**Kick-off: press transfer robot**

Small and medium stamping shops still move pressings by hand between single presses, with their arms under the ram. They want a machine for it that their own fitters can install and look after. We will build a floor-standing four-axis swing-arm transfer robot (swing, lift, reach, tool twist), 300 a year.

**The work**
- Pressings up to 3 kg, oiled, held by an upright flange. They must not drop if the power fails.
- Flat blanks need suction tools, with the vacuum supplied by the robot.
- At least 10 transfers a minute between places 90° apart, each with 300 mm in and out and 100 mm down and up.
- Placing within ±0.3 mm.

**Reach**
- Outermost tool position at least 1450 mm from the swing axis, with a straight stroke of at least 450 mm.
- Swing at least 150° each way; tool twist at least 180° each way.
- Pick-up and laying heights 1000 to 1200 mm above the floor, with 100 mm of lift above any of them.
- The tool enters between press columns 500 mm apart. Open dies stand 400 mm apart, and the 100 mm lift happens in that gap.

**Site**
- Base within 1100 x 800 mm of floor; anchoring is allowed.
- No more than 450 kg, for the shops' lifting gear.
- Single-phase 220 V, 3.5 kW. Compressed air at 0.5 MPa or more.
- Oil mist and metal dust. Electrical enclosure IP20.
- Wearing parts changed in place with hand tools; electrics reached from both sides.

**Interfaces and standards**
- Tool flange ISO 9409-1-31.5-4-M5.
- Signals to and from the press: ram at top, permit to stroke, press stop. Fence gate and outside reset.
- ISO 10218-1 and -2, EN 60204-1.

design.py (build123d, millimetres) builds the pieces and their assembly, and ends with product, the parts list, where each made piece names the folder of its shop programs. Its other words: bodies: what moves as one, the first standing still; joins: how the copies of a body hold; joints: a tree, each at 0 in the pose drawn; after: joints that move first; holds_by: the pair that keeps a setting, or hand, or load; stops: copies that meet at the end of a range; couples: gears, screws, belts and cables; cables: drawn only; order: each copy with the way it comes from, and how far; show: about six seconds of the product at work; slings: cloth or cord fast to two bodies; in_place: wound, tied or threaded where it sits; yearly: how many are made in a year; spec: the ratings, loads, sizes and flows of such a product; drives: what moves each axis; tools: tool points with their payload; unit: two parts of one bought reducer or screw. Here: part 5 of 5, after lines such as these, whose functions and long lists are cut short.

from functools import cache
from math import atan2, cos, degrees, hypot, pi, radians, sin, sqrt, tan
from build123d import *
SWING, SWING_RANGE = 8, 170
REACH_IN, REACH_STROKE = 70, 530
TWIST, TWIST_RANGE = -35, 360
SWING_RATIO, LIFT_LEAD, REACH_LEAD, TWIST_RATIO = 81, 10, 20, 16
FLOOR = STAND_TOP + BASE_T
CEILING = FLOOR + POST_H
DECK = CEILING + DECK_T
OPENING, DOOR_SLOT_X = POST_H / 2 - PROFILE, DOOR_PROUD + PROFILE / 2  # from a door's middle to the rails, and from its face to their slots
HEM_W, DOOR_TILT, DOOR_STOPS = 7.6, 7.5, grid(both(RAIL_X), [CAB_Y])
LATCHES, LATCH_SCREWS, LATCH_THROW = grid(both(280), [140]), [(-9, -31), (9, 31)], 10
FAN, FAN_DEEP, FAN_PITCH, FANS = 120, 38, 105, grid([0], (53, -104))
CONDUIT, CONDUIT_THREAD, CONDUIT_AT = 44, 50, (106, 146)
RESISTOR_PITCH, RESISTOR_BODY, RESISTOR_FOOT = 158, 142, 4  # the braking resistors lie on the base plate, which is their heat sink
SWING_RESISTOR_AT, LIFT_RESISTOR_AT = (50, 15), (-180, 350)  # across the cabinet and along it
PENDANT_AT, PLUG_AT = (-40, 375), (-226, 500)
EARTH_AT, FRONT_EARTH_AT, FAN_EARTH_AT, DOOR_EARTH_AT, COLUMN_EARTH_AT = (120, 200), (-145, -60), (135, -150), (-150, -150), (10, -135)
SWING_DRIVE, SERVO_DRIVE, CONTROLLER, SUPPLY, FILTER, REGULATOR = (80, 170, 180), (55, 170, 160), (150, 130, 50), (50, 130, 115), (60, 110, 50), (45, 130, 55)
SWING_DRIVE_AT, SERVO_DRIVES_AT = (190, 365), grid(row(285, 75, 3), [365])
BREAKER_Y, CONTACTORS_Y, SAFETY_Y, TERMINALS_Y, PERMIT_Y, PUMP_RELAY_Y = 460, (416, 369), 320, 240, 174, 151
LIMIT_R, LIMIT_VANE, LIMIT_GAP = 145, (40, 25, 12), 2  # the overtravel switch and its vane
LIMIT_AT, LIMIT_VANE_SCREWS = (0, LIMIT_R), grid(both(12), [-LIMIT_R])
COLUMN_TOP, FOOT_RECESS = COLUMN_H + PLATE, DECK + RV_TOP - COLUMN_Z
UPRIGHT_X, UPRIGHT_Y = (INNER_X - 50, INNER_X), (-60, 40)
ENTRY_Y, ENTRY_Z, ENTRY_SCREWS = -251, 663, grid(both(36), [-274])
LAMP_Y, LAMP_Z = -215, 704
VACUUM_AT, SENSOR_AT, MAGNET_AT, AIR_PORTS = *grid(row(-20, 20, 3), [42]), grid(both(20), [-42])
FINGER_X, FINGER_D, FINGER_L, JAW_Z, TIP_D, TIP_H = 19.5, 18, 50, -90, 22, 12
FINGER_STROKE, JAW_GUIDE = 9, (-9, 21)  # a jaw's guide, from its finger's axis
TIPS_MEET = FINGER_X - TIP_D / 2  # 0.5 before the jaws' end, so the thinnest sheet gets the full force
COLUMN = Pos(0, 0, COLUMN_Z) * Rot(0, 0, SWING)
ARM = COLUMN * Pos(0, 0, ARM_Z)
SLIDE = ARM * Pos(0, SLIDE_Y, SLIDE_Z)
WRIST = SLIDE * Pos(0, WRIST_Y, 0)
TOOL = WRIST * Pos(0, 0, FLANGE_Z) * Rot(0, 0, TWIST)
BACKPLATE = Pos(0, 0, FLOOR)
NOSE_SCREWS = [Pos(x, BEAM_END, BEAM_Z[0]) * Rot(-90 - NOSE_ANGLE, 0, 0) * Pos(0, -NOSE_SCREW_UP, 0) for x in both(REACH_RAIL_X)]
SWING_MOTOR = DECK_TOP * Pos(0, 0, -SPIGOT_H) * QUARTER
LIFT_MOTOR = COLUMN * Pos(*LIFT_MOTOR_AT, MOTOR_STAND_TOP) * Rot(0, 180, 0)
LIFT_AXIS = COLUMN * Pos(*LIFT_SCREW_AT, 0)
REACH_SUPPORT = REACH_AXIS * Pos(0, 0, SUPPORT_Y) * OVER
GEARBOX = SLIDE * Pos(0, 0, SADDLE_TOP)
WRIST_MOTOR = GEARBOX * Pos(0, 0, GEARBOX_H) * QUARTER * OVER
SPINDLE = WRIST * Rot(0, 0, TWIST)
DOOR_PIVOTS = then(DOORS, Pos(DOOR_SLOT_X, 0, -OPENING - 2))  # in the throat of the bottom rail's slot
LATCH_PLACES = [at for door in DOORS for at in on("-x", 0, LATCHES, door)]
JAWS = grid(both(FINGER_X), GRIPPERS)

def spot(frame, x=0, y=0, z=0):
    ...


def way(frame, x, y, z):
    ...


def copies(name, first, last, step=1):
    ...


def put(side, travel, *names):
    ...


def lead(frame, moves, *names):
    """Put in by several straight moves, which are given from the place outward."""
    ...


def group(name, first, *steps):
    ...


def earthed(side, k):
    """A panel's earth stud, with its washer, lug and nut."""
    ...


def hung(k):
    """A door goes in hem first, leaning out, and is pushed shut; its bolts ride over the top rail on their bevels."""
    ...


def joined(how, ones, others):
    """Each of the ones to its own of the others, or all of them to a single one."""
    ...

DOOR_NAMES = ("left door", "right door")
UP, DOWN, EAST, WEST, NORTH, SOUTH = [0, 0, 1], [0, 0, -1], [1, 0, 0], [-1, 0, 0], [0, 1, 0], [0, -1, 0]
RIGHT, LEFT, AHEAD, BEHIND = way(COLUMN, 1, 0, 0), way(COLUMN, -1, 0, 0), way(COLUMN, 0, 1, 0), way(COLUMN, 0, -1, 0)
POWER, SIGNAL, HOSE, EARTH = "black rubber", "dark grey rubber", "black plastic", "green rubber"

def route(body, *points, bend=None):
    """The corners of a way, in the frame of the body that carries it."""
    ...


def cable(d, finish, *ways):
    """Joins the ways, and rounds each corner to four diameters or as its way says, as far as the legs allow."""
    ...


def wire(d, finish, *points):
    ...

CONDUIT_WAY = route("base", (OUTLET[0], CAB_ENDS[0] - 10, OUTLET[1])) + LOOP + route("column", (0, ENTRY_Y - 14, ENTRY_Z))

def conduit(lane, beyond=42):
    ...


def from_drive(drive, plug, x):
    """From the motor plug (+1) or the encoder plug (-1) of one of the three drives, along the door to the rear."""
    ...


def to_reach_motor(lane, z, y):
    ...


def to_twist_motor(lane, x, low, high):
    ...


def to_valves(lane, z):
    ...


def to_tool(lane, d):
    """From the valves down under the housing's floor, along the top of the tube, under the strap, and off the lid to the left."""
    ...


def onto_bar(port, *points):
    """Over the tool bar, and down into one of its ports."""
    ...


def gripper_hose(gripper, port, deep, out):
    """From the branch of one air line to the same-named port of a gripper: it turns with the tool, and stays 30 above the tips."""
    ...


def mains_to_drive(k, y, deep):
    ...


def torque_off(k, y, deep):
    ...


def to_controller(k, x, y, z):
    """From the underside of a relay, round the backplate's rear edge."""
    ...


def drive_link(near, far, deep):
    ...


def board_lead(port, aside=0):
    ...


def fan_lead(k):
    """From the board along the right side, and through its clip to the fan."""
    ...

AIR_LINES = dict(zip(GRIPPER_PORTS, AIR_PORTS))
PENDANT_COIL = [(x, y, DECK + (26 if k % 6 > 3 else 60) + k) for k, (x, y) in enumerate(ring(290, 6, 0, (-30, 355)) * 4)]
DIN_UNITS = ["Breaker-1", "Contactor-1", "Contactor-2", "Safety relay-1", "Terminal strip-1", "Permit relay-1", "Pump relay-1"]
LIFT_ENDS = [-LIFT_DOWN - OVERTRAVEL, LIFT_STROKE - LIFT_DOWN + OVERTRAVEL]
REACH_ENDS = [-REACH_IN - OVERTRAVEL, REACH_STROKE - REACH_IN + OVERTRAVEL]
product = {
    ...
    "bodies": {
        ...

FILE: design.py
        "slide": ["Folding bellows behind the housing-1", "Folding bellows before the housing-1", "Reach nut-1", "Arm chain screw-3", "Arm chain screw-4", *copies("Reach block", 1, 4),
            "Slide carriage-1", *copies("Reach block screw", 1, 16), "Reach nut bracket-1", *copies("Reach nut screw", 1, 4), *copies("Nut bracket screw", 1, 4), "Slide tube-1", "Trunking-1",
            "Tube dowel-1", "Tube dowel-2", "Head dowel-1", "Head dowel-2", "Jack screw-1", *copies("Saddle washer", 1, 6),
            "Saddle-1", *copies("Saddle screw", 1, 6), "Gearbox case-1", *copies("Gearbox screw", 1, 4), "Twist motor-1", "Twist encoder-1", *copies("Twist motor screw", 1, 4), "Twist belt-1",
            "Housing floor-1", "Floor screw-1", "Floor screw-2", "Valve block-1", "Valve screw-1", "Valve screw-2", "Right housing side-1", "Left housing side-1", "Housing end-1", "Housing end-2",
            "Housing cap-1", "Housing screw-1", "Housing screw-2", "Pressure gauge-1", "Wrist head-1", *copies("Head screw", 1, 4), "Wrist lid-1", "Hose strap-1", "Lid screw-1", "Lid screw-2",
            "Bearing cartridge-1", *copies("Cartridge screw", 1, 4), "Spindle shim-1", "Spindle bearing outer-1", "Spindle bearing outer-2"],
        "tool": ["Pulley set screw-4", "Twist pulley-2", "Spindle bearing inner-1", "Spindle bearing inner-2", "Spindle-1", "Spindle key-1", "Spindle washer-1", "Spindle screw-1", "Tool dowel-1",
            "Tool bar-1", *copies("Tool bar screw", 1, 4), "Gripper-1", "Gripper-2", *copies("Gripper screw", 1, 4), "Air fitting-1", "Air fitting-2", "Branch fitting-1", "Branch fitting-2", "Vacuum fitting-1", "Vacuum plug-1",
            "Magnet socket-1", "Part sensor-1", "Sensor nut-1", "Sensor nut-2"],
        "swing rotor": ["Seal washer-2", "Swing rotor-1", "Reducer pinion-1", "Pinion screw-1"],
        "lift screw": ["Lift screw-1", "Lift support rings-1", "Lift lock nut-1", "Lift bearing inner-1", "Lift screw pulley-1", "Pulley set screw-1"],
        "lift rotor": ["Lift motor pulley-1", "Lift pulley washer-1", "Lift pulley screw-1", "Pulley set screw-2", "Lift rotor-1"],
        "twist pulley": ["Pulley set screw-3", "Gearbox output-1", "Twist pulley-1"],
        "reach screw": ["Reach screw-1", "Reach support rings-1", "Reach lock nut-1", "Coupling-1", "Coupling set screw-1", "Coupling set screw-2", "Reach rotor-1", "Reach bearing inner-1",
            "Reach circlip-1"],
        "twist rotor": ["Gearbox input-1", "Twist rotor-1"],
        **{f"finger {k}": [f"Gripper jaw-{k}", f"Finger-{k}", f"Finger tip-{k}", f"Finger tip screw-{k}"] for k in range(1, 5)},
    },
    "joins": [
        # MIG fillets
        *joined("weld", ["Stand top rail-1", "Stand top rail-2"], ["Stand corner post-1", "Stand corner post-3"]), *joined("weld", ["Stand top rail-1", "Stand top rail-2"], ["Stand corner post-2", "Stand corner post-4"]),
        *joined("weld", [*copies("Stand corner post", 1, 4)], ["Stand bottom rail-1", "Stand bottom rail-2"]), *joined("weld", ["Stand middle post-1", "Stand middle post-2"], ["Stand bottom rail-1", "Stand bottom rail-2"]), *joined("weld", ["Stand middle post-1", "Stand middle post-2"], ["Stand top rail-1", "Stand top rail-2"]),
        *joined("weld", [*copies("Stand corner post", 1, 4)], ["Stand cross rail-1", "Stand cross rail-2"] * 2), *joined("weld", ["Stand bottom rail-1", "Stand bottom rail-2"], ["Stand cross rail-3"]),
        *[[rail, cross, "weld"] for rail in ["Stand top rail-1", "Stand top rail-2"] for cross in [*copies("Stand cross rail", 4, 6)]],
        *joined("weld", ["Stand middle post-3", "Stand middle post-4"], ["Stand cross rail-1", "Stand cross rail-2"]), *joined("weld", ["Stand middle post-3", "Stand middle post-4"], ["Stand cross rail-4", "Stand cross rail-5"]),
        *joined("weld", [*copies("Stand seat plate", 1, 4)], ["Stand cross rail-4", "Stand cross rail-5"]), *joined("weld", [*copies("Stand seat plate", 1, 4)], [f"Stand top rail-{k}" for k in (1, 2, 2, 1)]),
        *joined("weld", [*copies("Stand foot plate", 1, 4)], ["Stand cross rail-1", "Stand cross rail-2"]), *joined("weld", [*copies("Stand foot plate", 1, 4)], [f"Stand bottom rail-{k}" for k in (1, 2, 2, 1)]),
        # TIG corner seams, ground flush; the bellows angle is spot welded
        *joined("weld", ["Rear cheek-1", "Rear cheek-2"], ["Rear surround-1"]), *joined("weld", ["Front hood cheek-1", "Front hood cheek-2"], ["Front hood-1"]), *joined("weld", ["Rear hood cheek-1", "Rear hood cheek-2"], ["Rear hood-1"]),
        *joined("weld", ["Housing end-1", "Housing end-2"], ["Left housing side-1"]), *joined("weld", ["Housing end-1", "Housing end-2"], ["Right housing side-1"]), ["Bellows angle-1", "Stub top cover-1", "weld"],
        *joined("weld", ["Front panel-1", "Fan panel-1", "Door-1", "Door-2"], [*copies("Earth stud", 1, 4)]), *joined("weld", copies("Gland stud", 1, 3), ["Fan panel-1"]), ["Lamp nut-1", "Conduit bracket-1", "weld"],
        *joined("snap", [*copies("Post strip", 1, 8)], [*copies("Corner post", 1, 4)]), *joined("snap", [*copies("Long strip", 1, 4)], [f"Long rail-{k}" for k in (2, 4, 1, 3)]), *joined("snap", [*copies("Short strip", 1, 4)], [f"Short rail-{k}" for k in (1, 3, 2, 4)]),
        *joined("snap", DIN_UNITS, ["DIN rail-1"]), ["Pressure gauge-1", "Left housing side-1", "snap"],
        # Standoffs and cover studs are self-clinching; the rest are interference fits
        *joined("press", [*copies("Board standoff", 1, 6)], ["Backplate-1"]), *joined("press", [*copies("Cover stud", 1, 6)], ["Side cover-2", "Side cover-1"]),
        *joined("press", [*copies("Upright dowel", 1, 8)], ["Left upright-1", "Right upright-1"] * 2), *joined("press", [*copies("Arm dowel", 1, 6)], [f"Arm cheek-{k}" for k in (1, 2, 1, 1, 2, 2)]),
        *joined("press", ["Tube dowel-1", "Tube dowel-2"], ["Slide carriage-1"]), *joined("press", ["Head dowel-1", "Head dowel-2"], ["Wrist head-1"]),
        ["Stop sleeve-1", "Swing stop pin-1", "press"], ["Swing seal-1", "Swing base-1", "press"], ["Backplate grommet-1", "Backplate-1", "press"],
        *joined("press", ["Cable grip-1", "Cable grip-2"], ["Conduit fitting-1", "Conduit fitting-2"]), ["Foot dowel-1", "Reducer output-1", "press"], ["Tool dowel-1", "Tool bar-1", "press"],
        ["Lift bearing inner-1", "Lift screw-1", "press"], ["Reach bearing inner-1", "Reach screw-1", "press"], *joined("press", ["Spindle bearing inner-1", "Spindle bearing inner-2"], ["Spindle-1"]),
        ["Deck mat-1", "Deck-1", "glue"], ["Nameplate-1", "Stub top cover-1", "glue"], *joined("glue", ["Left housing side-1", "Right housing side-1"], ["Housing cap-1"]),
        ["Lamp apron-1", "Rear hood-1", "glue"], ["Trunking-1", "Slide tube-1", "glue"], ["Hose strap-1", "Wrist head-1", "tie"],
        # Pendant and plug lie on the deck only while the robot is parked
        *joined("rests", ["Pendant-1", "Mains plug-1"], ["Deck mat-1"]),
        # The bellows part from their stuck-on hook-and-loop strips for service
        *joined("glue", ["Column foot-1", "Stub bottom cover-1"], ["Folding bellows under the stub-1"]), *joined("glue", ["Column top-1", "Stub top cover-1"], ["Folding bellows over the stub-1"]),
        *joined("glue", ["Column foot-1", "Beam-1"], ["Folding bellows under the arm-1"]), *joined("glue", ["Column top-1", "Arm bridge-1"], ["Folding bellows over the arm-1"]),
        *joined("glue", ["Arm bridge-1", "Housing end-2"], ["Folding bellows behind the housing-1"]), *joined("glue", ["Arm nose-1", "Housing end-1"], ["Folding bellows before the housing-1"]),
        # The screws in pinion, pulleys, coupling, spindle and fingers also take medium threadlocker, which is not listed
    ],
    "joints": [
        {"name": "swing", "type": "hinge", "on": "base", "moves": "column", "at": spot(COLUMN), "axis": UP, "range": [-SWING_RANGE - SWING, SWING_RANGE - SWING]},
        {"name": "lift", "type": "slide", "on": "column", "moves": "arm", "at": spot(ARM, y=UPRIGHT_Y[0]), "axis": UP, "range": LIFT_ENDS},
        {"name": "reach", "type": "slide", "on": "arm", "moves": "slide", "at": spot(SLIDE), "axis": AHEAD, "range": REACH_ENDS},
        {"name": "twist", "type": "hinge", "on": "slide", "moves": "tool", "at": spot(WRIST), "axis": UP, "range": [-TWIST_RANGE - TWIST, TWIST_RANGE - TWIST]},
        *[{"name": f"finger {k + 1}", "type": "slide", "on": "tool", "moves": f"finger {k + 1}", "at": spot(TOOL, x, y, JAW_Z), "axis": way(TOOL, -x, 0, 0), "range": [0, FINGER_STROKE]} for k, (x, y) in enumerate(JAWS)],
        {"name": "swing rotor", "type": "hinge", "on": "base", "moves": "swing rotor", "at": spot(SWING_MOTOR), "axis": UP},
        {"name": "lift screw", "type": "hinge", "on": "column", "moves": "lift screw", "at": spot(LIFT_AXIS, z=COLUMN_TOP), "axis": UP},
        {"name": "lift rotor", "type": "hinge", "on": "column", "moves": "lift rotor", "at": spot(LIFT_MOTOR), "axis": UP},
        {"name": "reach screw", "type": "hinge", "on": "arm", "moves": "reach screw", "at": spot(REACH_SUPPORT), "axis": AHEAD},
        {"name": "twist pulley", "type": "hinge", "on": "slide", "moves": "twist pulley", "at": spot(GEARBOX), "axis": UP},
        {"name": "twist rotor", "type": "hinge", "on": "slide", "moves": "twist rotor", "at": spot(WRIST_MOTOR), "axis": UP},
        # With its bolts drawn a door leans out until its hem cocks in the slot, and is then lifted out
        *[{"name": name, "type": "hinge", "on": "base", "moves": name, "at": spot(pivot), "axis": way(pivot, 0, -1, 0), "range": [0, DOOR_TILT], "holds_by": "hand",
           "after": {f"latch {2 * k + n}": LATCH_THROW for n in (1, 2)}} for k, (name, pivot) in enumerate(zip(DOOR_NAMES, DOOR_PIVOTS))],
        *[{"name": f"latch {k + 1}", "type": "slide", "on": DOOR_NAMES[k // 2], "moves": f"latch {k + 1}", "at": spot(at, z=-DOOR_SLOT_X), "axis": DOWN, "range": [0, LATCH_THROW],
           "holds_by": [f"Latch case-{k + 1}", f"Latch bolt-{k + 1}"]} for k, at in enumerate(LATCH_PLACES)],
    ],
    # The controller keeps lift and reach to their strokes, 5 mm short of the buffers; the reach's buffers can yield 14 mm, with the blocks still on their rails.
    # The swing's dog meets the sleeve at 171 degrees and holds the motor's peak of 4.9 kN. Its screws, at 40 N m, let it slip at about 9 kN (1700 N m; the reducer bears 2060; 120 MPa in the pin).
    # At the same angle the vane comes over the limit switch, and the motor is dead within 10 ms, in which it adds 36 J to the 265 J of a run at full speed.
    # The dog takes these in 34 of the 40 mm of its slots. The column is then pushed back by hand. The twist has only the controller's limits.
    "stops": [
        {"joint": "lift", "at": LIFT_ENDS[0], "between": ["Lift carriage-1", "Buffer-1"]},
        {"joint": "lift", "at": LIFT_ENDS[1], "between": ["Lift carriage-1", "Top buffer-1"]},
        {"joint": "reach", "at": REACH_ENDS[0], "between": ["Reach nut bracket-1", "Reach buffer-1"]},
        {"joint": "reach", "at": REACH_ENDS[1], "between": ["Reach nut bracket-1", "Reach buffer-2"]},
        *[{"joint": name, "at": at, "between": [f"Door-{k}", stop]} for k, name in enumerate(DOOR_NAMES, 1) for at, stop in ((0, f"Door stop-{k}"), (DOOR_TILT, f"Long rail-{k}"))],
    ],
    "couples": [
        {"follows": "swing rotor", "drive": "swing", "ratio": SWING_RATIO, "between": ["Reducer pinion-1", "Reducer output-1"], "unit": True},
        {"follows": "lift screw", "drive": "lift", "ratio": -360 / LIFT_LEAD, "between": ["Lift screw-1", "Lift nut-1"], "unit": True},
        {"follows": "lift rotor", "drive": "lift screw", "between": ["Lift motor pulley-1", "Lift screw pulley-1"], "belt": "Lift belt-1"},
        {"follows": "reach screw", "drive": "reach", "ratio": -360 / REACH_LEAD, "between": ["Reach screw-1", "Reach nut-1"], "unit": True},
        {"follows": "twist pulley", "drive": "twist", "between": ["Twist pulley-1", "Twist pulley-2"], "belt": "Twist belt-1"},
        {"follows": "twist rotor", "drive": "twist pulley", "ratio": TWIST_RATIO, "between": ["Gearbox input-1", "Gearbox output-1"], "unit": True},
    ],
    # Motor torque x ratio x efficiency (0.8 reducer, 0.9 screws). The twist's motor gives 9.6 N m through its gearbox, and its drive allows 12; the belt's teeth bear 16.
    # A jaw's 240 N are 155 N at the tip, 82 below its 30 mm guide (friction 0.1), and four knurled tips hold 248 N on oiled sheet (0.4); by the springs alone 62 N.
    # The swing starts and stops in 0.3 s: at full reach and speed 3 kg then pulls 102 N (64 along the arc, 74 outward, 29 down), and 151 N if the drive gave its whole peak torque.
    # The swing's grease goes in at the nipple under the reducer, rises through its gearing and leaves by the relief valve in the column's foot, behind the front bellows.
    "drives": [
        {"joint": "swing", "by": ["Swing motor-1", "Swing rotor-1"], "rated": 310, "peak": 930, "speed": 222, "brake": False},
        {"joint": "lift", "by": ["Lift motor-1", "Lift rotor-1"], "rated": 1300, "peak": 3900, "speed": 500, "brake": True},
        {"joint": "reach", "by": ["Reach motor-1", "Reach rotor-1"], "rated": 670, "peak": 2000, "speed": 1000, "brake": False},
        {"joint": "twist", "by": ["Twist motor-1", "Twist rotor-1"], "rated": 8, "peak": 12, "speed": 450, "brake": False},
        *[{"joint": f"finger {k + 1}", "by": [f"Gripper-{k % 2 + 1}", f"Gripper jaw-{k + 1}"], "rated": 240, "peak": 240, "speed": 100} for k in range(len(JAWS))],
    ],
    "tools": [{"on": "Tool bar-1", "at": spot(TOOL, z=JAW_Z - FINGER_L - TIP_H / 2), "payload_kg": 3}],
    "slings": [
        *[[name, "column", "arm"] for name in ("Folding bellows under the stub-1", "Folding bellows over the stub-1", "Folding bellows under the arm-1", "Folding bellows over the arm-1", "Energy chain of the lift-1")],
        *[[name, "arm", "slide"] for name in ("Folding bellows behind the housing-1", "Folding bellows before the housing-1", "Energy chain of the reach-1")],
    ],
    # Rails
    #   220 V 16 A: mains inlet, main switch, C16 breaker, filter, two 25 A contactors in series, terminal strip, four drives. The pump has a relay of its own, ahead of the contactors.
    #   24 V 6.5 A: the power supply, fed ahead of the contactors; controller, and by the interface board's 4 A fuse the safety relay, contactor coils and permit relay.
    #   Earth: terminal strip to the lugs on the base plate, both end panels, both doors and the column, and a core of each mains and motor cable.
    #   Air 0.5 MPa: inlet, regulator, valve block, a close and an open line through the tool bar, and from a branch under each to that port of both grippers.
    #   Vacuum: pump, valve block, port in the tool bar. It serves the suction frame for flat blanks; with the grippers on, the port is plugged and the pump is off.
    #   The mains connector fits no 24 V socket, and the keys of each 24 V socket take only its own plug.
    # Drivers and inputs
    #   Swing motor and encoder: swing drive (24 A peak, with its braking resistor), inside the cabinet.
    #   Lift, reach and twist motors and encoders: servo drives 1, 2 and 3 (15 A peak; the lift's has a braking resistor for the falling arm), by the conduit and the chains.
    #   Lift brake (24 V 0.5 A), valves, magnet socket, pressure switch, part sensor, fans and both channels of the ram-at-top signal: interface board.
    #   Lamp, pendant, CAN, pump relay and permit relay: controller.
    #   The vacuum valve's on coil and the magnet socket share one relay; its off coil has its own. The grippers open only while their relay is on, so they hold when the power fails.
    # Stop circuit, category 1 of EN 60204-1
    #   Inputs of the safety relay, two channels each: both stop buttons, the mode switch and the pendant's enabling switch; by the guard socket, the fence's gate and the press's own stop.
    #   The stops act in both modes. Automatic: the gate must be shut, and the enabling switch counts for nothing.
    #   Teach: the enabling switch must be held in place of the gate, the press gets no permit, and the mode switch's third contact keeps the controller to 250 mm/s (ISO 10218-1).
    #   On a stop, or a turn of the key, it opens the permit relay at once and tells the controller, which brakes all axes (the swing in 0.3 s).
    #   After 0.4 s it opens the STO of all four drives, both contactors and the lift brake; an unpowered drive shorts its motor's windings.
    #   It closes again only if the mirror contacts of both contactors and of the permit relay have fallen back, and only on a reset by the guard socket:
    #   the one reset button is on the outside of the fence, out of reach from within (ISO 10218-2).
    #   Both STO channels of the swing drive also run through the swing's limit switch, which opens them with no delay.
    #   The press permit is two force-guided contacts on two outputs of the controller, read back at every stroke, and is given only if the part sensor has seen the pressing carried out.
    "cables": [
        {"d": CONDUIT, "finish": "black plastic", "through": cable(CONDUIT, HOSE, CONDUIT_WAY)["through"]},
        # Mains
        cable(9, POWER, route("base", (PLUG_AT[0] + 35, PLUG_AT[1], DECK + 12), (-140, PLUG_AT[1], DECK + 12), (150, 520, DECK + 8), (150, 650, DECK + 8), (120, 608, 720), (120, 608, 668), bend=55)),

        wire(7, POWER, (120, 555, 642), (120, 505, 642), (95, 505, 788), (95, 534, 788)),
        wire(7, POWER, (86, 534, 797), (86, 485, 797), (86, BREAKER_Y, 890), (30, BREAKER_Y, 890), (30, BREAKER_Y, 847.5)),
        wire(7, POWER, (30, BREAKER_Y, 762.5), (30, BREAKER_Y, 725), (40, 414, 660), (-90, 414, 660), (-90, 414, 581), (-60, 414, 581)),
        wire(7, POWER, (-60, 440, 499), (-110, 440, 499), (-110, 440, 660), (52, 440, 660), (52, CONTACTORS_Y[0], 715), (52, CONTACTORS_Y[0], 765)),
        wire(6, POWER, (-60, 416, 499), (-155, 416, 499), (-155, 352, 489), (-125, 352, 489)),
        wire(7, POWER, (45, CONTACTORS_Y[0], 845), (45, CONTACTORS_Y[0], 885), (45, CONTACTORS_Y[1], 885), (45, CONTACTORS_Y[1], 845)),
        wire(7, POWER, (52, CONTACTORS_Y[1], 765), (52, CONTACTORS_Y[1], 700), (24, 282, 700), (24, 282, 780)),
        mains_to_drive(0, SWING_DRIVE_AT[0], SWING_DRIVE[2]), *[mains_to_drive(k + 1, y, SERVO_DRIVE[2]) for k, (y, _) in enumerate(SERVO_DRIVES_AT)],
        wire(6, POWER, (-60, 428, 499), (-88, 428, 499), (-88, 428, 420), (-88, 100, 420), (20, 100, 520), (36, PUMP_RELAY_Y, 690), (36, PUMP_RELAY_Y, 765)),
        wire(6, POWER, (30, PUMP_RELAY_Y, 845), (30, PUMP_RELAY_Y, 880), (100, PUMP_RELAY_Y, 880), (100, 110, 560), (0, 20, 477), (0, -44, 477)),
        wire(4, EARTH, (24, 210, 780), (24, 210, 745), (175, 200, 700), (175, 200, 409), (EARTH_AT[0] + 22, EARTH_AT[1], 409)),
        wire(4, EARTH, (24, 224, 780), (24, 224, 750), (190, 260, 700), (190, 490, 520), (145, 573, 520), (145, 573, 580.5)),
        wire(4, EARTH, (24, 197, 780), (24, 197, 740), (120, 120, 720), (190, -60, 480), (135, -213, 460), (135, -213, 490.5)),
        cable(4, EARTH, route("base", (24, 266, 780), (24, 266, 745), (110, 240, 760), (120, 40, 800)), conduit(11), route("column", (COLUMN_EARTH_AT[0], -190, 627.7), (COLUMN_EARTH_AT[0], COLUMN_EARTH_AT[1] - 22, 627.7))),
        # The doors' earth leads lie in slack loops, so that a door can be stood aside
        cable(4, EARTH, route("base", (24, 238, 780), (24, 238, 755), (200, 230, 720), (200, 60, 410), (60, 70, 410), (-150, 30, 410), (-150, 190, 410), (-200, 190, 410), (-195, 70, 460)), route("left door", (-248, 30, 460), (-248, 30, 490.5))),
        cable(4, EARTH, route("base", (24, 252, 780), (24, 252, 762), (222, 250, 730), (222, 250, 520), (160, 270, 410), (100, 400, 410), (170, 430, 420), (195, 360, 460)), route("right door", (248, 330, 460), (248, 330, 490.5))),
        # Swing motor, its encoder and the braking resistor
        wire(8, POWER, (-192, 204, 742), (-222, 204, 742), (-222, 112, 742), (0, 112, 776), (0, 75, 776)),
        wire(6, SIGNAL, (-192, 176, 728), (-214, 176, 728), (-214, 100, 728), (0, 100, 744), (0, 75, 744)),
        wire(5, POWER, (-192, 204, 765), (-234, 204, 765), (-234, SWING_RESISTOR_AT[1], 765), (-120, SWING_RESISTOR_AT[1], 765), (-120, SWING_RESISTOR_AT[1], FLOOR + 13), (SWING_RESISTOR_AT[0] - RESISTOR_BODY / 2, SWING_RESISTOR_AT[1], FLOOR + 13)),
        # The lift's braking resistor, motor, encoder and brake; lamp
        wire(5, POWER, (-172, 299, 755), (-205, 299, 755), (-205, 240, 755), (LIFT_RESISTOR_AT[0], 240, 700), (LIFT_RESISTOR_AT[0], 240, FLOOR + 13), (LIFT_RESISTOR_AT[0], LIFT_RESISTOR_AT[1] - RESISTOR_BODY / 2, FLOOR + 13)),
        cable(7, POWER, from_drive(0, 1, -206), conduit(1), route("column", (-77, -45, 738), (-77, -45, 789), (-50, -45, 789))),
        cable(6, SIGNAL, from_drive(0, -1, -198), conduit(2), route("column", (-94, -45, 760), (-94, -45, 848), (-50, -45, 848))),
        cable(4, POWER, board_lead("brake"), route("base", (110, 140, 560)), conduit(0), route("column", (-72, -62, 775), (-72, -45, 824), (-50, -45, 824))),
        cable(4, SIGNAL, route("base", (-60, 165, 489), (-95, 165, 489), (-95, -40, 640)), conduit(8, 13), route("column", (0, LAMP_Y, ENTRY_Z + 4), (0, LAMP_Y, LAMP_Z + 102))),
        # Reach motor and encoder
        cable(6, POWER, from_drive(1, 1, -222), conduit(6), to_reach_motor("reach motor", 28, -299)),
        cable(6, SIGNAL, from_drive(1, -1, -214), conduit(7), to_reach_motor("reach encoder", 37, -323)),
        # Twist motor and encoder
        cable(6, POWER, from_drive(2, 1, -238), conduit(3), to_twist_motor("twist motor", -4, 80, 200)),
        cable(6, SIGNAL, from_drive(2, -1, -230), conduit(4), to_twist_motor("twist encoder", 4, 88, 221)),
        # Valves and pressure switch; air and vacuum
        cable(5, SIGNAL, board_lead("arm"), route("base", (125, 160, 550)), conduit(9), to_valves("valves", 106)),
        cable(6, HOSE, route("base", (40, 367.5, 570), (40, 340, 570), (140, 300, 640)), conduit(10), to_valves("air", 98)),
        cable(6, HOSE, route("base", (85, -75, 637), (85, -75, 700)), conduit(5), to_valves("vacuum", 90)),
        wire(6, HOSE, (-120, 553, 642), (-120, 515, 642), (44, 500, 570), (44, 412.5, 570)),
        # The pressure switch has slack for lifting the housing off
        cable(4, HOSE, route("slide", (-3, -45, 128), (-3, -45, 215), (40, -45, 215), (40, -51, 145), (-34, -51, 145))),
        cable(4, SIGNAL, route("slide", (11, -66, 128), (11, -66, 215), (48, -66, 215), (48, -60, 148), (-34, -60, 148))),
        # Five lines cross the twist above the tool bar, each with slack for a full turn round the bearing cartridge either way
        cable(4, HOSE, to_tool("close", 4), route("slide", (-72, 665, -15), (-135, 770, -20), (-95, 880, -12), bend=40), onto_bar(AIR_LINES["close"], (-62, 10))),
        cable(4, HOSE, to_tool("open", 4), route("slide", (-80, 655, -15), (-145, 770, -22), (-110, 885, -12), bend=40), onto_bar(AIR_LINES["open"], (-74, 5), (-35, -72))),
        cable(6, HOSE, to_tool("vacuum", 6), route("slide", (-88, 660, -30), (-100, 790, -20), (-52, 905, -24), bend=45), onto_bar(VACUUM_AT, (VACUUM_AT[0], 125))),
        cable(4, SIGNAL, to_tool("magnet", 4), route("slide", (-96, 660, -30), (-107, 790, -18), (-56, 912, -16), bend=45), onto_bar(MAGNET_AT, (MAGNET_AT[0], 115))),
        cable(4, SIGNAL, to_tool("sensor", 4), route("slide", (-103, 665, -28), (-113, 790, -26), (-60, 920, -22), bend=45), onto_bar(SENSOR_AT, (SENSOR_AT[0], 132))),
        gripper_hose(0, "close", 102, 112), gripper_hose(0, "open", 120, 130), gripper_hose(1, "close", 100, 82), gripper_hose(1, "open", 82, 76),
        # 24 V, drive bus and stop circuit
        wire(5, POWER, (-125, 335, 591), (-150, 335, 591), (-150, 285, 591), (-60, 285, 591)),
        cable(5, POWER, board_lead("supply"), route("base", (60, 362, 700), (40, 362, 660), (-150, 358, 660), (-150, 355, 591), (-125, 355, 591))),
        cable(5, SIGNAL, board_lead("controller"), route("base", (50, 110, 690), (-110, 110, 640), (-110, 200, 591), (-60, 200, 591))),
        cable(4, SIGNAL, board_lead("safety"), route("base", (16, SAFETY_Y - 10, 725), (16, SAFETY_Y - 10, 755))),
        *[wire(5, SIGNAL, (x, SAFETY_Y + 14, 755), (x, SAFETY_Y + 14, 730), (x, y, 730), (x, y, 765)) for x, y in zip((18, 32), CONTACTORS_Y)],  # coils and mirror contacts
        torque_off(0, SWING_DRIVE_AT[0], SWING_DRIVE[2]), *[torque_off(k + 1, y, SERVO_DRIVE[2]) for k, (y, _) in enumerate(SERVO_DRIVES_AT)],
        to_controller(0, 48, PUMP_RELAY_Y, 765), to_controller(1, 60, PERMIT_Y, 755), to_controller(2, 68, SAFETY_Y - 14, 755),
        wire(4, SIGNAL, (70, SAFETY_Y - 14, 855), (70, SAFETY_Y - 14, 875), (70, PERMIT_Y, 875), (70, PERMIT_Y, 855)),
        wire(5, SIGNAL, (52, PERMIT_Y, 855), (52, PERMIT_Y, 886), (135, 250, 886), (135, 500, 720), (63, 522, 647), (63, 555, 647)),  # press permit
        wire(4, SIGNAL, (0, 534, 792), (0, 512, 792), (50, 505, 905), (50, SAFETY_Y + 14, 905), (50, SAFETY_Y + 14, 855)),  # mode switch, both channels
        wire(4, SIGNAL, (-5, 534, 788), (-5, 495, 788), (-30, 495, 560), (-205, 482, 470), (-205, 230, 489), (-60, 230, 489)),  # and its contact for the controller
        wire(5, SIGNAL, (*LIMIT_AT, CEILING - 14), (0, LIMIT_R, 890), (-200, LIMIT_R, 890), (-200, LIMIT_R, 860), (-226, 176, 780), (-192, 176, 780)),  # swing limit switch
        wire(6, SIGNAL, (0, 555, 707), (0, 520, 707), (112, 500, 715), (112, SAFETY_Y + 14, 715), (72, SAFETY_Y + 14, 715), (72, SAFETY_Y + 14, 755)),  # gate, reset and the press's stop
        wire(4, SIGNAL, (-60, 165, 591), (-245, 165, 591), (-245, 176, 770), (-192, 176, 770)),
        drive_link(SWING_DRIVE_AT[0], SERVO_DRIVES_AT[0][0], SWING_DRIVE[2]), *[drive_link(a[0], b[0], SERVO_DRIVE[2]) for a, b in zip(SERVO_DRIVES_AT, SERVO_DRIVES_AT[1:])],
        wire(5, SIGNAL, (-90, 534, 792), (-90, 508, 792), (60, 508, 850), (68, 320, 895), (68, 320, 855)),
        wire(4, SIGNAL, (-56, 555, 647), (-56, 522, 647), (130, 480, 720), (72, 320, 715), (72, 320, 755)),
        # Fans
        *[fan_lead(k) for k in range(len(FANS))],
        # Press, CAN and pendant sockets, and the pendant's cord, coiled on the deck
        cable(6, SIGNAL, board_lead("press"), route("base", (95, 330, 510), (95, 480, 560), (58, 515, 639), (58, 555, 639))),
        wire(5, SIGNAL, (0, 555, 642), (0, 520, 642), (-175, 470, 470), (-175, 270, 489), (-60, 270, 489)),
        wire(5, SIGNAL, (-62, 555, 639), (-62, 525, 639), (-190, 475, 480), (-190, 250, 489), (-60, 250, 489)),
        cable(8, POWER, route("base", (105, PENDANT_AT[1] + 10, DECK + 20), (190, PENDANT_AT[1] + 10, DECK + 20), (200, 480, DECK + 35), bend=45), route("base", *PENDANT_COIL[1:-4], bend=125),
              route("base", (-185, 545, DECK + 22), (-190, 650, DECK + 2), (-60, 608, 715), bend=60), route("base", (-60, 608, 668))),
    ],
    "order": [
        group("stand", [*copies("Stand corner post", 1, 4)],
              put(UP, 260, "Stand bottom rail-1", "Stand bottom rail-2"), put(UP, 260, *copies("Stand cross rail", 1, 3)), put(UP, 200, *copies("Stand middle post", 1, 4)), put(UP, 60, "Stand top rail-1", "Stand top rail-2"), put(UP, 60, *copies("Stand cross rail", 4, 6)),
              put(UP, 30, *copies("Stand seat plate", 1, 4)), put(DOWN, 30, *copies("Stand foot plate", 1, 4)), put(DOWN, 30, *copies("Foot nut", 1, 4)), put(DOWN, 130, *copies("Levelling foot", 1, 4))),
        {"put": ["@stand"]},
        group("floor", ["Base plate-1"],
              put(UP, 50, "Long rail-1", "Long rail-2", "Short rail-1", "Short rail-2"),
              put(SOUTH, 140, "Slot nut-1", "Slot nut-3"), put(NORTH, 140, "Slot nut-2", "Slot nut-4"), put(WEST, 90, "Slot nut-5", "Slot nut-6"), put(EAST, 90, "Slot nut-7", "Slot nut-8"),
              put(DOWN, 45, *copies("Base rail screw", 1, 8)), put(UP, 60, *copies("Corner post", 1, 4)), put(DOWN, 55, *copies("Base post screw", 1, 8)), put(UP, 470, *copies("Slot nut", 17, 23, 2)), put(UP, 100, *copies("Slot nut", 18, 24, 2))),
        put(UP, 50, "@floor"), put(UP, 45, *copies("Stand bolt", 1, 4)),
        put(UP, 100, "Brake resistor-1"), put(UP, 100, "Resistor screw-1", "Resistor screw-2"),
        put(UP, 100, "Brake resistor-2"), put(UP, 100, "Resistor screw-3", "Resistor screw-4"),
        group("electrics", ["Backplate-1"],
              put(WEST, 20, *copies("Board standoff", 1, 6)), put(EAST, 15, "Backplate grommet-1"), put(WEST, 30, "Swing drive-1", *copies("Servo drive", 1, 3), "Controller-1", "Power supply-1", "Mains filter-1"), put(WEST, 20, *copies("Unit screw", 1, 14)),
              put(EAST, 30, "Air regulator-1", "DIN rail-1", "Interface board-1"), put(EAST, 20, "Unit screw-15", "Unit screw-16", "DIN rail screw-1", "DIN rail screw-2", *copies("Board screw", 1, 6)),
              put(EAST, 30, *DIN_UNITS)),
        put(UP, 530, "@electrics", "Vacuum pump-1"), lead(BACKPLATE, [(0, 0, 70), (260, 0, 0)], *copies("Backplate screw", 1, 3)), put(UP, 200, *copies("Pump screw", 1, 4), "Earth washer-1"), put(UP, 200, "Earth lug-1"), put(UP, 100, "Earth screw-1"),
        group("fan panel", ["Fan panel-1"], *earthed(NORTH, 2),
              put(NORTH, 15, *copies("Gland stud", 1, 3)), put(NORTH, 20, "Gland backing-1"), put(NORTH, 15, *copies("Gland washer", 1, 3)), put(NORTH, 15, *copies("Gland nut", 1, 3)), put(SOUTH, 10, "Gland plate-1"),
              put(NORTH, 30, "Fan-1", "Fan-2", "Lead clip-1", "Lead clip-2"), put(SOUTH, 30, "Fan guard-1", "Fan guard-2", "Conduit fitting-1"), put(SOUTH, 60, *copies("Fan screw", 1, 8), "Lead clip screw-1", "Lead clip screw-2"), put(NORTH, 15, *copies("Fan panel nut", 1, 10)),
              put(NORTH, 25, "Conduit nut-1"), put(NORTH, 30, "Cable grip-1")),
        group("front panel", ["Front panel-1"], *earthed(SOUTH, 1),
              put(NORTH, 55, "Mains inlet-1", "Socket-1", "Press socket-1", "CAN socket-1", "Guard socket-1", "Main switch-1", "Stop button-1", "Mode switch-1", "Air inlet-1"), put(SOUTH, 55, "Mains inlet nut-1", *copies("Panel nut", 1, 8))),
        put(SOUTH, 60, "@fan panel"), put(NORTH, 60, "@front panel"), put(WEST, 20, "Panel screw-1", "Panel screw-2", "Panel screw-7", "Panel screw-8"), put(EAST, 20, *copies("Panel screw", 3, 6)),
        group("swing motor", ["Swing motor-1", "Swing rotor-1", "Swing encoder-1"], put(UP, 60, "Reducer pinion-1"), put(UP, 10, "Seal washer-2"), put(UP, 40, "Pinion screw-1")),
        group("reducer", ["Reducer case-1", "Reducer output-1"], put(DOWN, 20, "Reducer O-ring-1"), put(UP, 20, "Foot dowel-1")),
        group("deck", ["Deck-1"],
              put(DOWN, 50, "Long rail-3", "Long rail-4", "Short rail-3", "Short rail-4"),
              put(SOUTH, 140, "Slot nut-9", "Slot nut-11"), put(NORTH, 140, "Slot nut-10", "Slot nut-12"), put(WEST, 90, "Slot nut-13", "Slot nut-14"), put(EAST, 90, "Slot nut-15", "Slot nut-16"), put(UP, 35, *copies("Deck rail screw", 1, 8)),
              put(SOUTH, 340, "Slot nut-25", "Slot nut-26"), put(DOWN, 20, "Door stop-1", "Door stop-2"),
              put(UP, 60, "Swing base-1"), put(UP, 40, *copies("Swing base screw", 1, 8)), put(UP, 65, "Swing seal-1"), put(DOWN, 15, "Grease nipple-1", "Seal washer-1"), put(DOWN, 15, "Drain screw-1"),
              put(DOWN, 100, "@swing motor"), put(DOWN, 30, *copies("Swing motor screw", 1, 4)),
              put(UP, 60, "@reducer"), put(UP, 50, *copies("Reducer case screw", 1, 16)), put(UP, 45, "Swing stop pin-1"), put(DOWN, 25, "Stop pin nut-1"), put(UP, 45, "Stop sleeve-1"),
              put(UP, 40, "Swing limit switch-1"), put(UP, 40, "Limit switch nut-1"), put(DOWN, 20, "Limit switch nut-2")),
        put(UP, 260, "@deck"), put(UP, 45, *copies("Deck post screw", 1, 8)), put(UP, 60, "Deck mat-1"),
        put(SOUTH, 15, "Post strip-1", "Post strip-4", "Short strip-1", "Short strip-2"), put(NORTH, 15, "Post strip-5", "Post strip-8", "Short strip-3", "Short strip-4"),
        put(EAST, 15, "Post strip-3", "Post strip-6", "Long strip-1", "Long strip-2"), put(WEST, 15, "Post strip-2", "Post strip-7", "Long strip-3", "Long strip-4"),
        group("left upright", ["Left upright-1"], put(DOWN, 20, "Upright dowel-1", "Upright dowel-2"), put(UP, 20, "Upright dowel-5", "Upright dowel-6")),
        group("right upright", ["Right upright-1"], put(DOWN, 20, "Upright dowel-3", "Upright dowel-4"), put(UP, 20, "Upright dowel-7", "Upright dowel-8")),
        group("column", ["Column foot-1"],
              put(DOWN, 20, "Stop dog-1"), put(UP, 20, "Stop dog washer-1", "Stop dog washer-2"), put(UP, 45, "Stop dog screw-1", "Stop dog screw-2"),
              put(DOWN, 20, "Limit vane-1"), put(UP, 40, "Limit vane screw-1", "Limit vane screw-2"), put(UP, 15, "Grease relief valve-1"),
              put(UP, 20, "@left upright"), put(UP, 20, "@right upright"), put(DOWN, 45, *copies("Upright screw", 1, 4)),
              put(BEHIND, 30, "Lift rail-1", "Lift rail-2"), put(BEHIND, 45, *copies("Lift rail screw", 1, 20)), put(UP, 20, "Buffer-1", "Buffer-2")),
        put(UP, 10, "Foot O-ring-1"), put(UP, 40, "@column"), put(UP, 45, *copies("Column foot screw", 1, 6)),
        put(UP, 320, "Lift block-1", "Lift block-3"), put(UP, 210, "Lift block-2", "Lift block-4"),
        group("carriage", ["Lift carriage-1"],
              put(BEHIND, 25, "Lift nut bracket-1", "Reach support-1", "Reach support rings-1"), put(BEHIND, 30, *copies("Reach support screw", 1, 4)), put(BEHIND, 40, "Reach motor mount-1"), put(AHEAD, 35, *copies("Carriage screw", 1, 8))),
        put(BEHIND, 40, "@carriage"), put(BEHIND, 30, *copies("Lift block screw", 1, 16)),
        group("lift screw", ["Lift screw-1", "Lift nut-1"], put(DOWN, 20, "Lift bearing inner-1", "Lift bearing outer-1")),
        put(UP, 620, "@lift screw"),
        group("column top", ["Column top-1"], put(DOWN, 20, "Top buffer-1", "Top buffer-2"), put(UP, 10, "Earth washer-6"), put(UP, 10, "Earth lug-6"), put(UP, 20, "Earth screw-2")),
        put(UP, 110, "@column top"), put(UP, 45, *copies("Upright screw", 5, 8)),
        put(UP, 110, "Lift support-1", "Lift support rings-1"), put(UP, 40, *copies("Lift support screw", 1, 4)), put(UP, 55, "Lift lock nut-1"), lead(COLUMN, [(0, 0, 35), (0, -160, 0)], *copies("Lift nut screw", 1, 4)),
        put(UP, 35, "Lift screw pulley-1"), put(AHEAD, 25, "Pulley set screw-1"),
        group("lift motor", ["Lift motor stand-1"], put(UP, 45, "Lift motor-1", "Lift rotor-1", "Lift brake-1", "Lift encoder-1"), put(UP, 30, *copies("Lift motor screw", 1, 4)), put(DOWN, 15, *copies("Lift motor nut", 1, 4)),
              put(DOWN, 30, "Lift motor pulley-1"), put(DOWN, 10, "Lift pulley washer-1"), put(DOWN, 25, "Lift pulley screw-1"), put(BEHIND, 25, "Pulley set screw-2")),
        put(UP, 80, "@lift motor"), {"put": ["Lift belt-1"], "in_place": "wound"}, put(UP, 30, *copies("Motor stand screw", 1, 4)),
        group("conduit bracket", ["Conduit bracket-1"], put(DOWN, 15, "Lamp nut-1")),
        put(UP, 20, "@conduit bracket"), put(UP, 25, "Conduit bracket screw-1", "Conduit bracket screw-2"), put(BEHIND, 25, "Conduit fitting-2"), lead(COLUMN, [(0, 14, 0), (-90, 0, 0)], "Conduit nut-2"), put(AHEAD, 30, "Cable grip-2"),
        group("left cheek", ["Arm cheek-1"], put(BEHIND, 15, "Arm dowel-1"), put(DOWN, 15, "Arm dowel-3", "Arm dowel-4")),
        group("right cheek", ["Arm cheek-2"], put(BEHIND, 15, "Arm dowel-2"), put(DOWN, 15, "Arm dowel-5", "Arm dowel-6")),
        group("rear screw block", ["Screw block-1"], put(AHEAD, 20, "Reach buffer-1")),
        group("beam", ["Beam-1"],
              put(UP, 20, "@left cheek"), put(UP, 20, "@right cheek"), put(DOWN, 90, *copies("Beam screw", 1, 6)), put(UP, 70, "@rear screw block"), put(DOWN, 30, *copies("Screw block screw", 1, 4)),
              put(UP, 20, "Reach rail-1", "Reach rail-2"), put(UP, 30, *copies("Reach rail screw", 1, 26)), put(AHEAD, 680, "Reach block-1", "Reach block-3")),
        put(AHEAD, 220, "@beam"), put(BEHIND, 40, *copies("Cheek screw", 1, 4)),
        group("front screw block", ["Screw block-2"], put(BEHIND, 20, "Reach buffer-2")),
        group("reach screw", ["Reach screw-1", "Reach nut-1"], put(AHEAD, 560, "Reach nut bracket-1"), put(BEHIND, 35, *copies("Reach nut screw", 1, 4)),
              put(AHEAD, 60, "@front screw block"), put(AHEAD, 35, "Reach bearing inner-1", "Reach bearing outer-1"), put(AHEAD, 25, "Reach circlip-1")),
        lead(COLUMN, [(0, 385, 0), (0, 0, 90)], "@reach screw"), put(DOWN, 30, *copies("Screw block screw", 5, 8)),
        # Lock nut and coupling go in, and come out, through the motor mount's bore
        put(BEHIND, 70, "Reach lock nut-1"), put(BEHIND, 60, "Coupling-1"),
        put(BEHIND, 45, "Reach motor-1", "Reach rotor-1", "Reach encoder-1"), put(BEHIND, 25, *copies("Reach motor screw", 1, 4)), put(UP, 45, "Coupling set screw-1", "Coupling set screw-2"),
        put(AHEAD, 560, "Reach block-2", "Reach block-4"), put(AHEAD, 120, "Arm bridge-1"), put(UP, 15, "Bridge screw-1", "Bridge screw-2"),
        put(UP, 30, "Slide carriage-1"), put(UP, 25, *copies("Reach block screw", 1, 16), *copies("Nut bracket screw", 1, 4), "Tube dowel-1", "Tube dowel-2"), put(UP, 30, "Slide tube-1"), put(UP, 20, "Trunking-1"),
        group("twist drive", ["Saddle-1"],
              put(UP, 45, "Gearbox case-1", "Gearbox output-1", "Gearbox input-1"), put(DOWN, 25, *copies("Gearbox screw", 1, 4)), put(DOWN, 30, "Twist pulley-1"), put(AHEAD, 25, "Pulley set screw-3"),
              put(UP, 40, "Twist motor-1", "Twist rotor-1", "Twist encoder-1"), put(UP, 20, *copies("Twist motor screw", 1, 4))),
        put(UP, 60, "@twist drive"), put(UP, 15, *copies("Saddle washer", 1, 6)), put(UP, 70, *copies("Saddle screw", 1, 6)),
        put(AHEAD, 260, "Arm nose-1"), put(way(ARM * NOSE_SCREWS[0], 0, 0, 1), 20, "Nose screw-1", "Nose screw-2"),
        group("cartridge", ["Bearing cartridge-1"], put(UP, 30, "Spindle shim-1"), put(UP, 30, "Spindle bearing inner-1", "Spindle bearing outer-1"), put(UP, 20, "Spindle bearing inner-2", "Spindle bearing outer-2")),
        group("head", ["Wrist head-1"],
              put(DOWN, 20, "@cartridge"), put(DOWN, 35, *copies("Cartridge screw", 1, 4)), put(DOWN, 55, "Spindle-1"), put(way(SPINDLE, 1, 0, 0), 8, "Spindle key-1")),
        group("spindle pulley", ["Twist pulley-2"], put(way(SPINDLE, 0, 1, 0), 20, "Pulley set screw-4")),
        put(AHEAD, 70, "@head"), put(DOWN, 20, "Head dowel-1", "Head dowel-2", *copies("Head screw", 1, 4)), put(UP, 35, "@spindle pulley"), put(UP, 15, "Spindle washer-1"), put(UP, 20, "Spindle screw-1"),
        # The endless belt is laid in the tube before the drive goes on, and comes down with the spindle's pulley; the saddle's screws are tightened once the jack screw has tensioned it
        {"put": ["Twist belt-1"], "in_place": "threaded"}, put(BEHIND, 30, "Jack screw-1"), put(UP, 20, "Wrist lid-1"), put(UP, 20, "Lid screw-1", "Lid screw-2"), {"put": ["Hose strap-1"], "in_place": "tied"},
        put(UP, 190, "Housing floor-1"), put(UP, 20, "Floor screw-1", "Floor screw-2"), put(UP, 30, "Valve block-1"), put(UP, 40, "Valve screw-1", "Valve screw-2"),
        put(RIGHT, 40, "Right arm cover-1"), put(LEFT, 100, "Left arm cover-1"), put(RIGHT, 15, *copies("Arm cover screw", 1, 6)), put(LEFT, 15, *copies("Arm cover screw", 7, 12)),
        put(DOWN, 30, "Chain tray-1"), put(DOWN, 40, *copies("Tray screw", 1, 4)),
        {"put": ["Energy chain of the lift-1"], "in_place": "threaded"}, put(DOWN, 15, "Lift chain screw-1", "Lift chain screw-2"), put(BEHIND, 15, "Lift chain screw-3", "Lift chain screw-4"),
        {"put": ["Energy chain of the reach-1"], "in_place": "threaded"}, put(UP, 15, *copies("Arm chain screw", 1, 4)), put(LEFT, 40, "Chain box-1"), put(LEFT, 15, "Box screw-1", "Box screw-2"),
        group("housing", ["Right housing side-1"], put(LEFT, 120, "Housing end-1", "Housing end-2"), put(LEFT, 30, "Left housing side-1"), put(UP, 20, "Housing cap-1"), put(LEFT, 35, "Pressure gauge-1")),
        put(UP, 180, "@housing"), put(AHEAD, 15, "Housing screw-1"), put(BEHIND, 15, "Housing screw-2"), put(UP, 200, "Folding bellows behind the housing-1", "Folding bellows before the housing-1"),
        group("stub top", ["Stub top cover-1"], put(UP, 20, "Bellows angle-1")),
        put(UP, 60, "@stub top"), put(DOWN, 60, "Stub bottom cover-1"), put(UP, 15, "Stub screw-1", "Stub screw-2"), put(DOWN, 15, "Stub screw-3", "Stub screw-4"), put(BEHIND, 10, "Nameplate-1"),
        put(RIGHT, 200, "Folding bellows under the stub-1", "Folding bellows over the stub-1", "Folding bellows under the arm-1", "Folding bellows over the arm-1"), put(BEHIND, 15, "Bellows screw-1"),
        group("left side", ["Side cover-1"], put(LEFT, 15, *copies("Cover stud", 4, 6))),
        group("right side", ["Side cover-2"], put(RIGHT, 15, *copies("Cover stud", 1, 3))),
        group("rear cover", ["Rear surround-1"],
              put(LEFT, 20, "Rear cheek-1"), put(RIGHT, 20, "Rear cheek-2"), put(LEFT, 20, "@left side"), put(RIGHT, 20, "@right side"), put(LEFT, 15, *copies("Cover nut", 1, 3)), put(RIGHT, 15, *copies("Cover nut", 4, 6))),
        put(BEHIND, 340, "@rear cover"), put(RIGHT, 70, "Front cover-1"), put(LEFT, 70, "Front cover-2"), put(RIGHT, 15, *copies("Seam screw", 1, 5)), put(LEFT, 15, *copies("Seam screw", 6, 10)),
        group("front hood", ["Front hood-1"], put(LEFT, 20, "Front hood cheek-1"), put(RIGHT, 20, "Front hood cheek-2")),
        group("rear hood", ["Rear hood-1"], put(LEFT, 20, "Rear hood cheek-1"), put(RIGHT, 20, "Rear hood cheek-2"), put(DOWN, 20, "Lamp apron-1")),
        put(UP, 280, "@rear hood"), put(UP, 280, "@front hood"), put(RIGHT, 15, *copies("Hood screw", 1, 4)), put(LEFT, 15, *copies("Hood screw", 5, 8)), put(UP, 100, "Lamp stem-1", "Lamp base-1", "Lamp lens-1"),
        group("tool", ["Tool bar-1"],
              put(UP, 20, "Tool dowel-1", "Air fitting-1", "Air fitting-2", "Vacuum fitting-1", "Magnet socket-1"), put(DOWN, 20, "Branch fitting-1", "Branch fitting-2", "Vacuum plug-1"),
              put(UP, 45, "Part sensor-1"), put(UP, 20, "Sensor nut-1"), put(DOWN, 35, "Sensor nut-2"),
              put(DOWN, 20, "Gripper-1", "Gripper jaw-1", "Gripper jaw-3"), put(DOWN, 20, "Gripper-2", "Gripper jaw-2", "Gripper jaw-4"), put(UP, 25, *copies("Gripper screw", 1, 4)), put(DOWN, 20, *copies("Finger", 1, 4)), put(DOWN, 20, *copies("Finger tip", 1, 4)), put(DOWN, 30, *copies("Finger tip screw", 1, 4))),
        put(DOWN, 30, "@tool"), put(DOWN, 25, *copies("Tool bar screw", 1, 4)),
        group("left door", ["Door-1"], *earthed(EAST, 3), put(WEST, 20, "Latch bezel-1", "Latch bezel-2"), put(EAST, 30, "Latch case-1", "Latch bolt-1", "Latch case-2", "Latch bolt-2"), put(EAST, 30, *copies("Latch screw", 1, 4))),
        group("right door", ["Door-2"], *earthed(WEST, 4), put(EAST, 20, "Latch bezel-3", "Latch bezel-4"), put(WEST, 30, "Latch case-3", "Latch bolt-3", "Latch case-4", "Latch bolt-4"), put(WEST, 30, *copies("Latch screw", 5, 8))),
        hung(0), hung(1), put(UP, 80, "Pendant-1", "Mains plug-1"), put(NORTH, 20, "Mains connector-1", "Cord plug-1", *copies("Socket cap", 1, 3)),
    ],
    "show": [
        {"move": {"swing": -68, "lift": 40, "reach": -REACH_IN, "twist": -TWIST}, "seconds": 0.8},
        {"move": {"reach": 440}, "seconds": 0.7},
        {"move": {"lift": -210}, "seconds": 0.6},
        {"move": {f"finger {k + 1}": TIPS_MEET for k in range(len(JAWS))}, "seconds": 0.2},
        {"move": {"lift": 70}, "seconds": 0.6},
        {"move": {"reach": -REACH_IN}, "seconds": 0.6},
        {"move": {"swing": 72, "twist": 180 - TWIST}, "seconds": 1.0},
        {"move": {"reach": 440}, "seconds": 0.6},
        {"move": {"lift": -120}, "seconds": 0.4},
        {"move": {f"finger {k + 1}": 0 for k in range(len(JAWS))}, "seconds": 0.2},
        {"move": {"lift": 0, "reach": 0}, "seconds": 0.6},
        {"move": {"swing": 0, "twist": 0}, "seconds": 0.7},
    ],
    "spec": {"grams": 400000, "volts": 220, "watts": 3500, "ip": 20, "mates": [["Spindle-1", "PCD 31.5"]]},
}
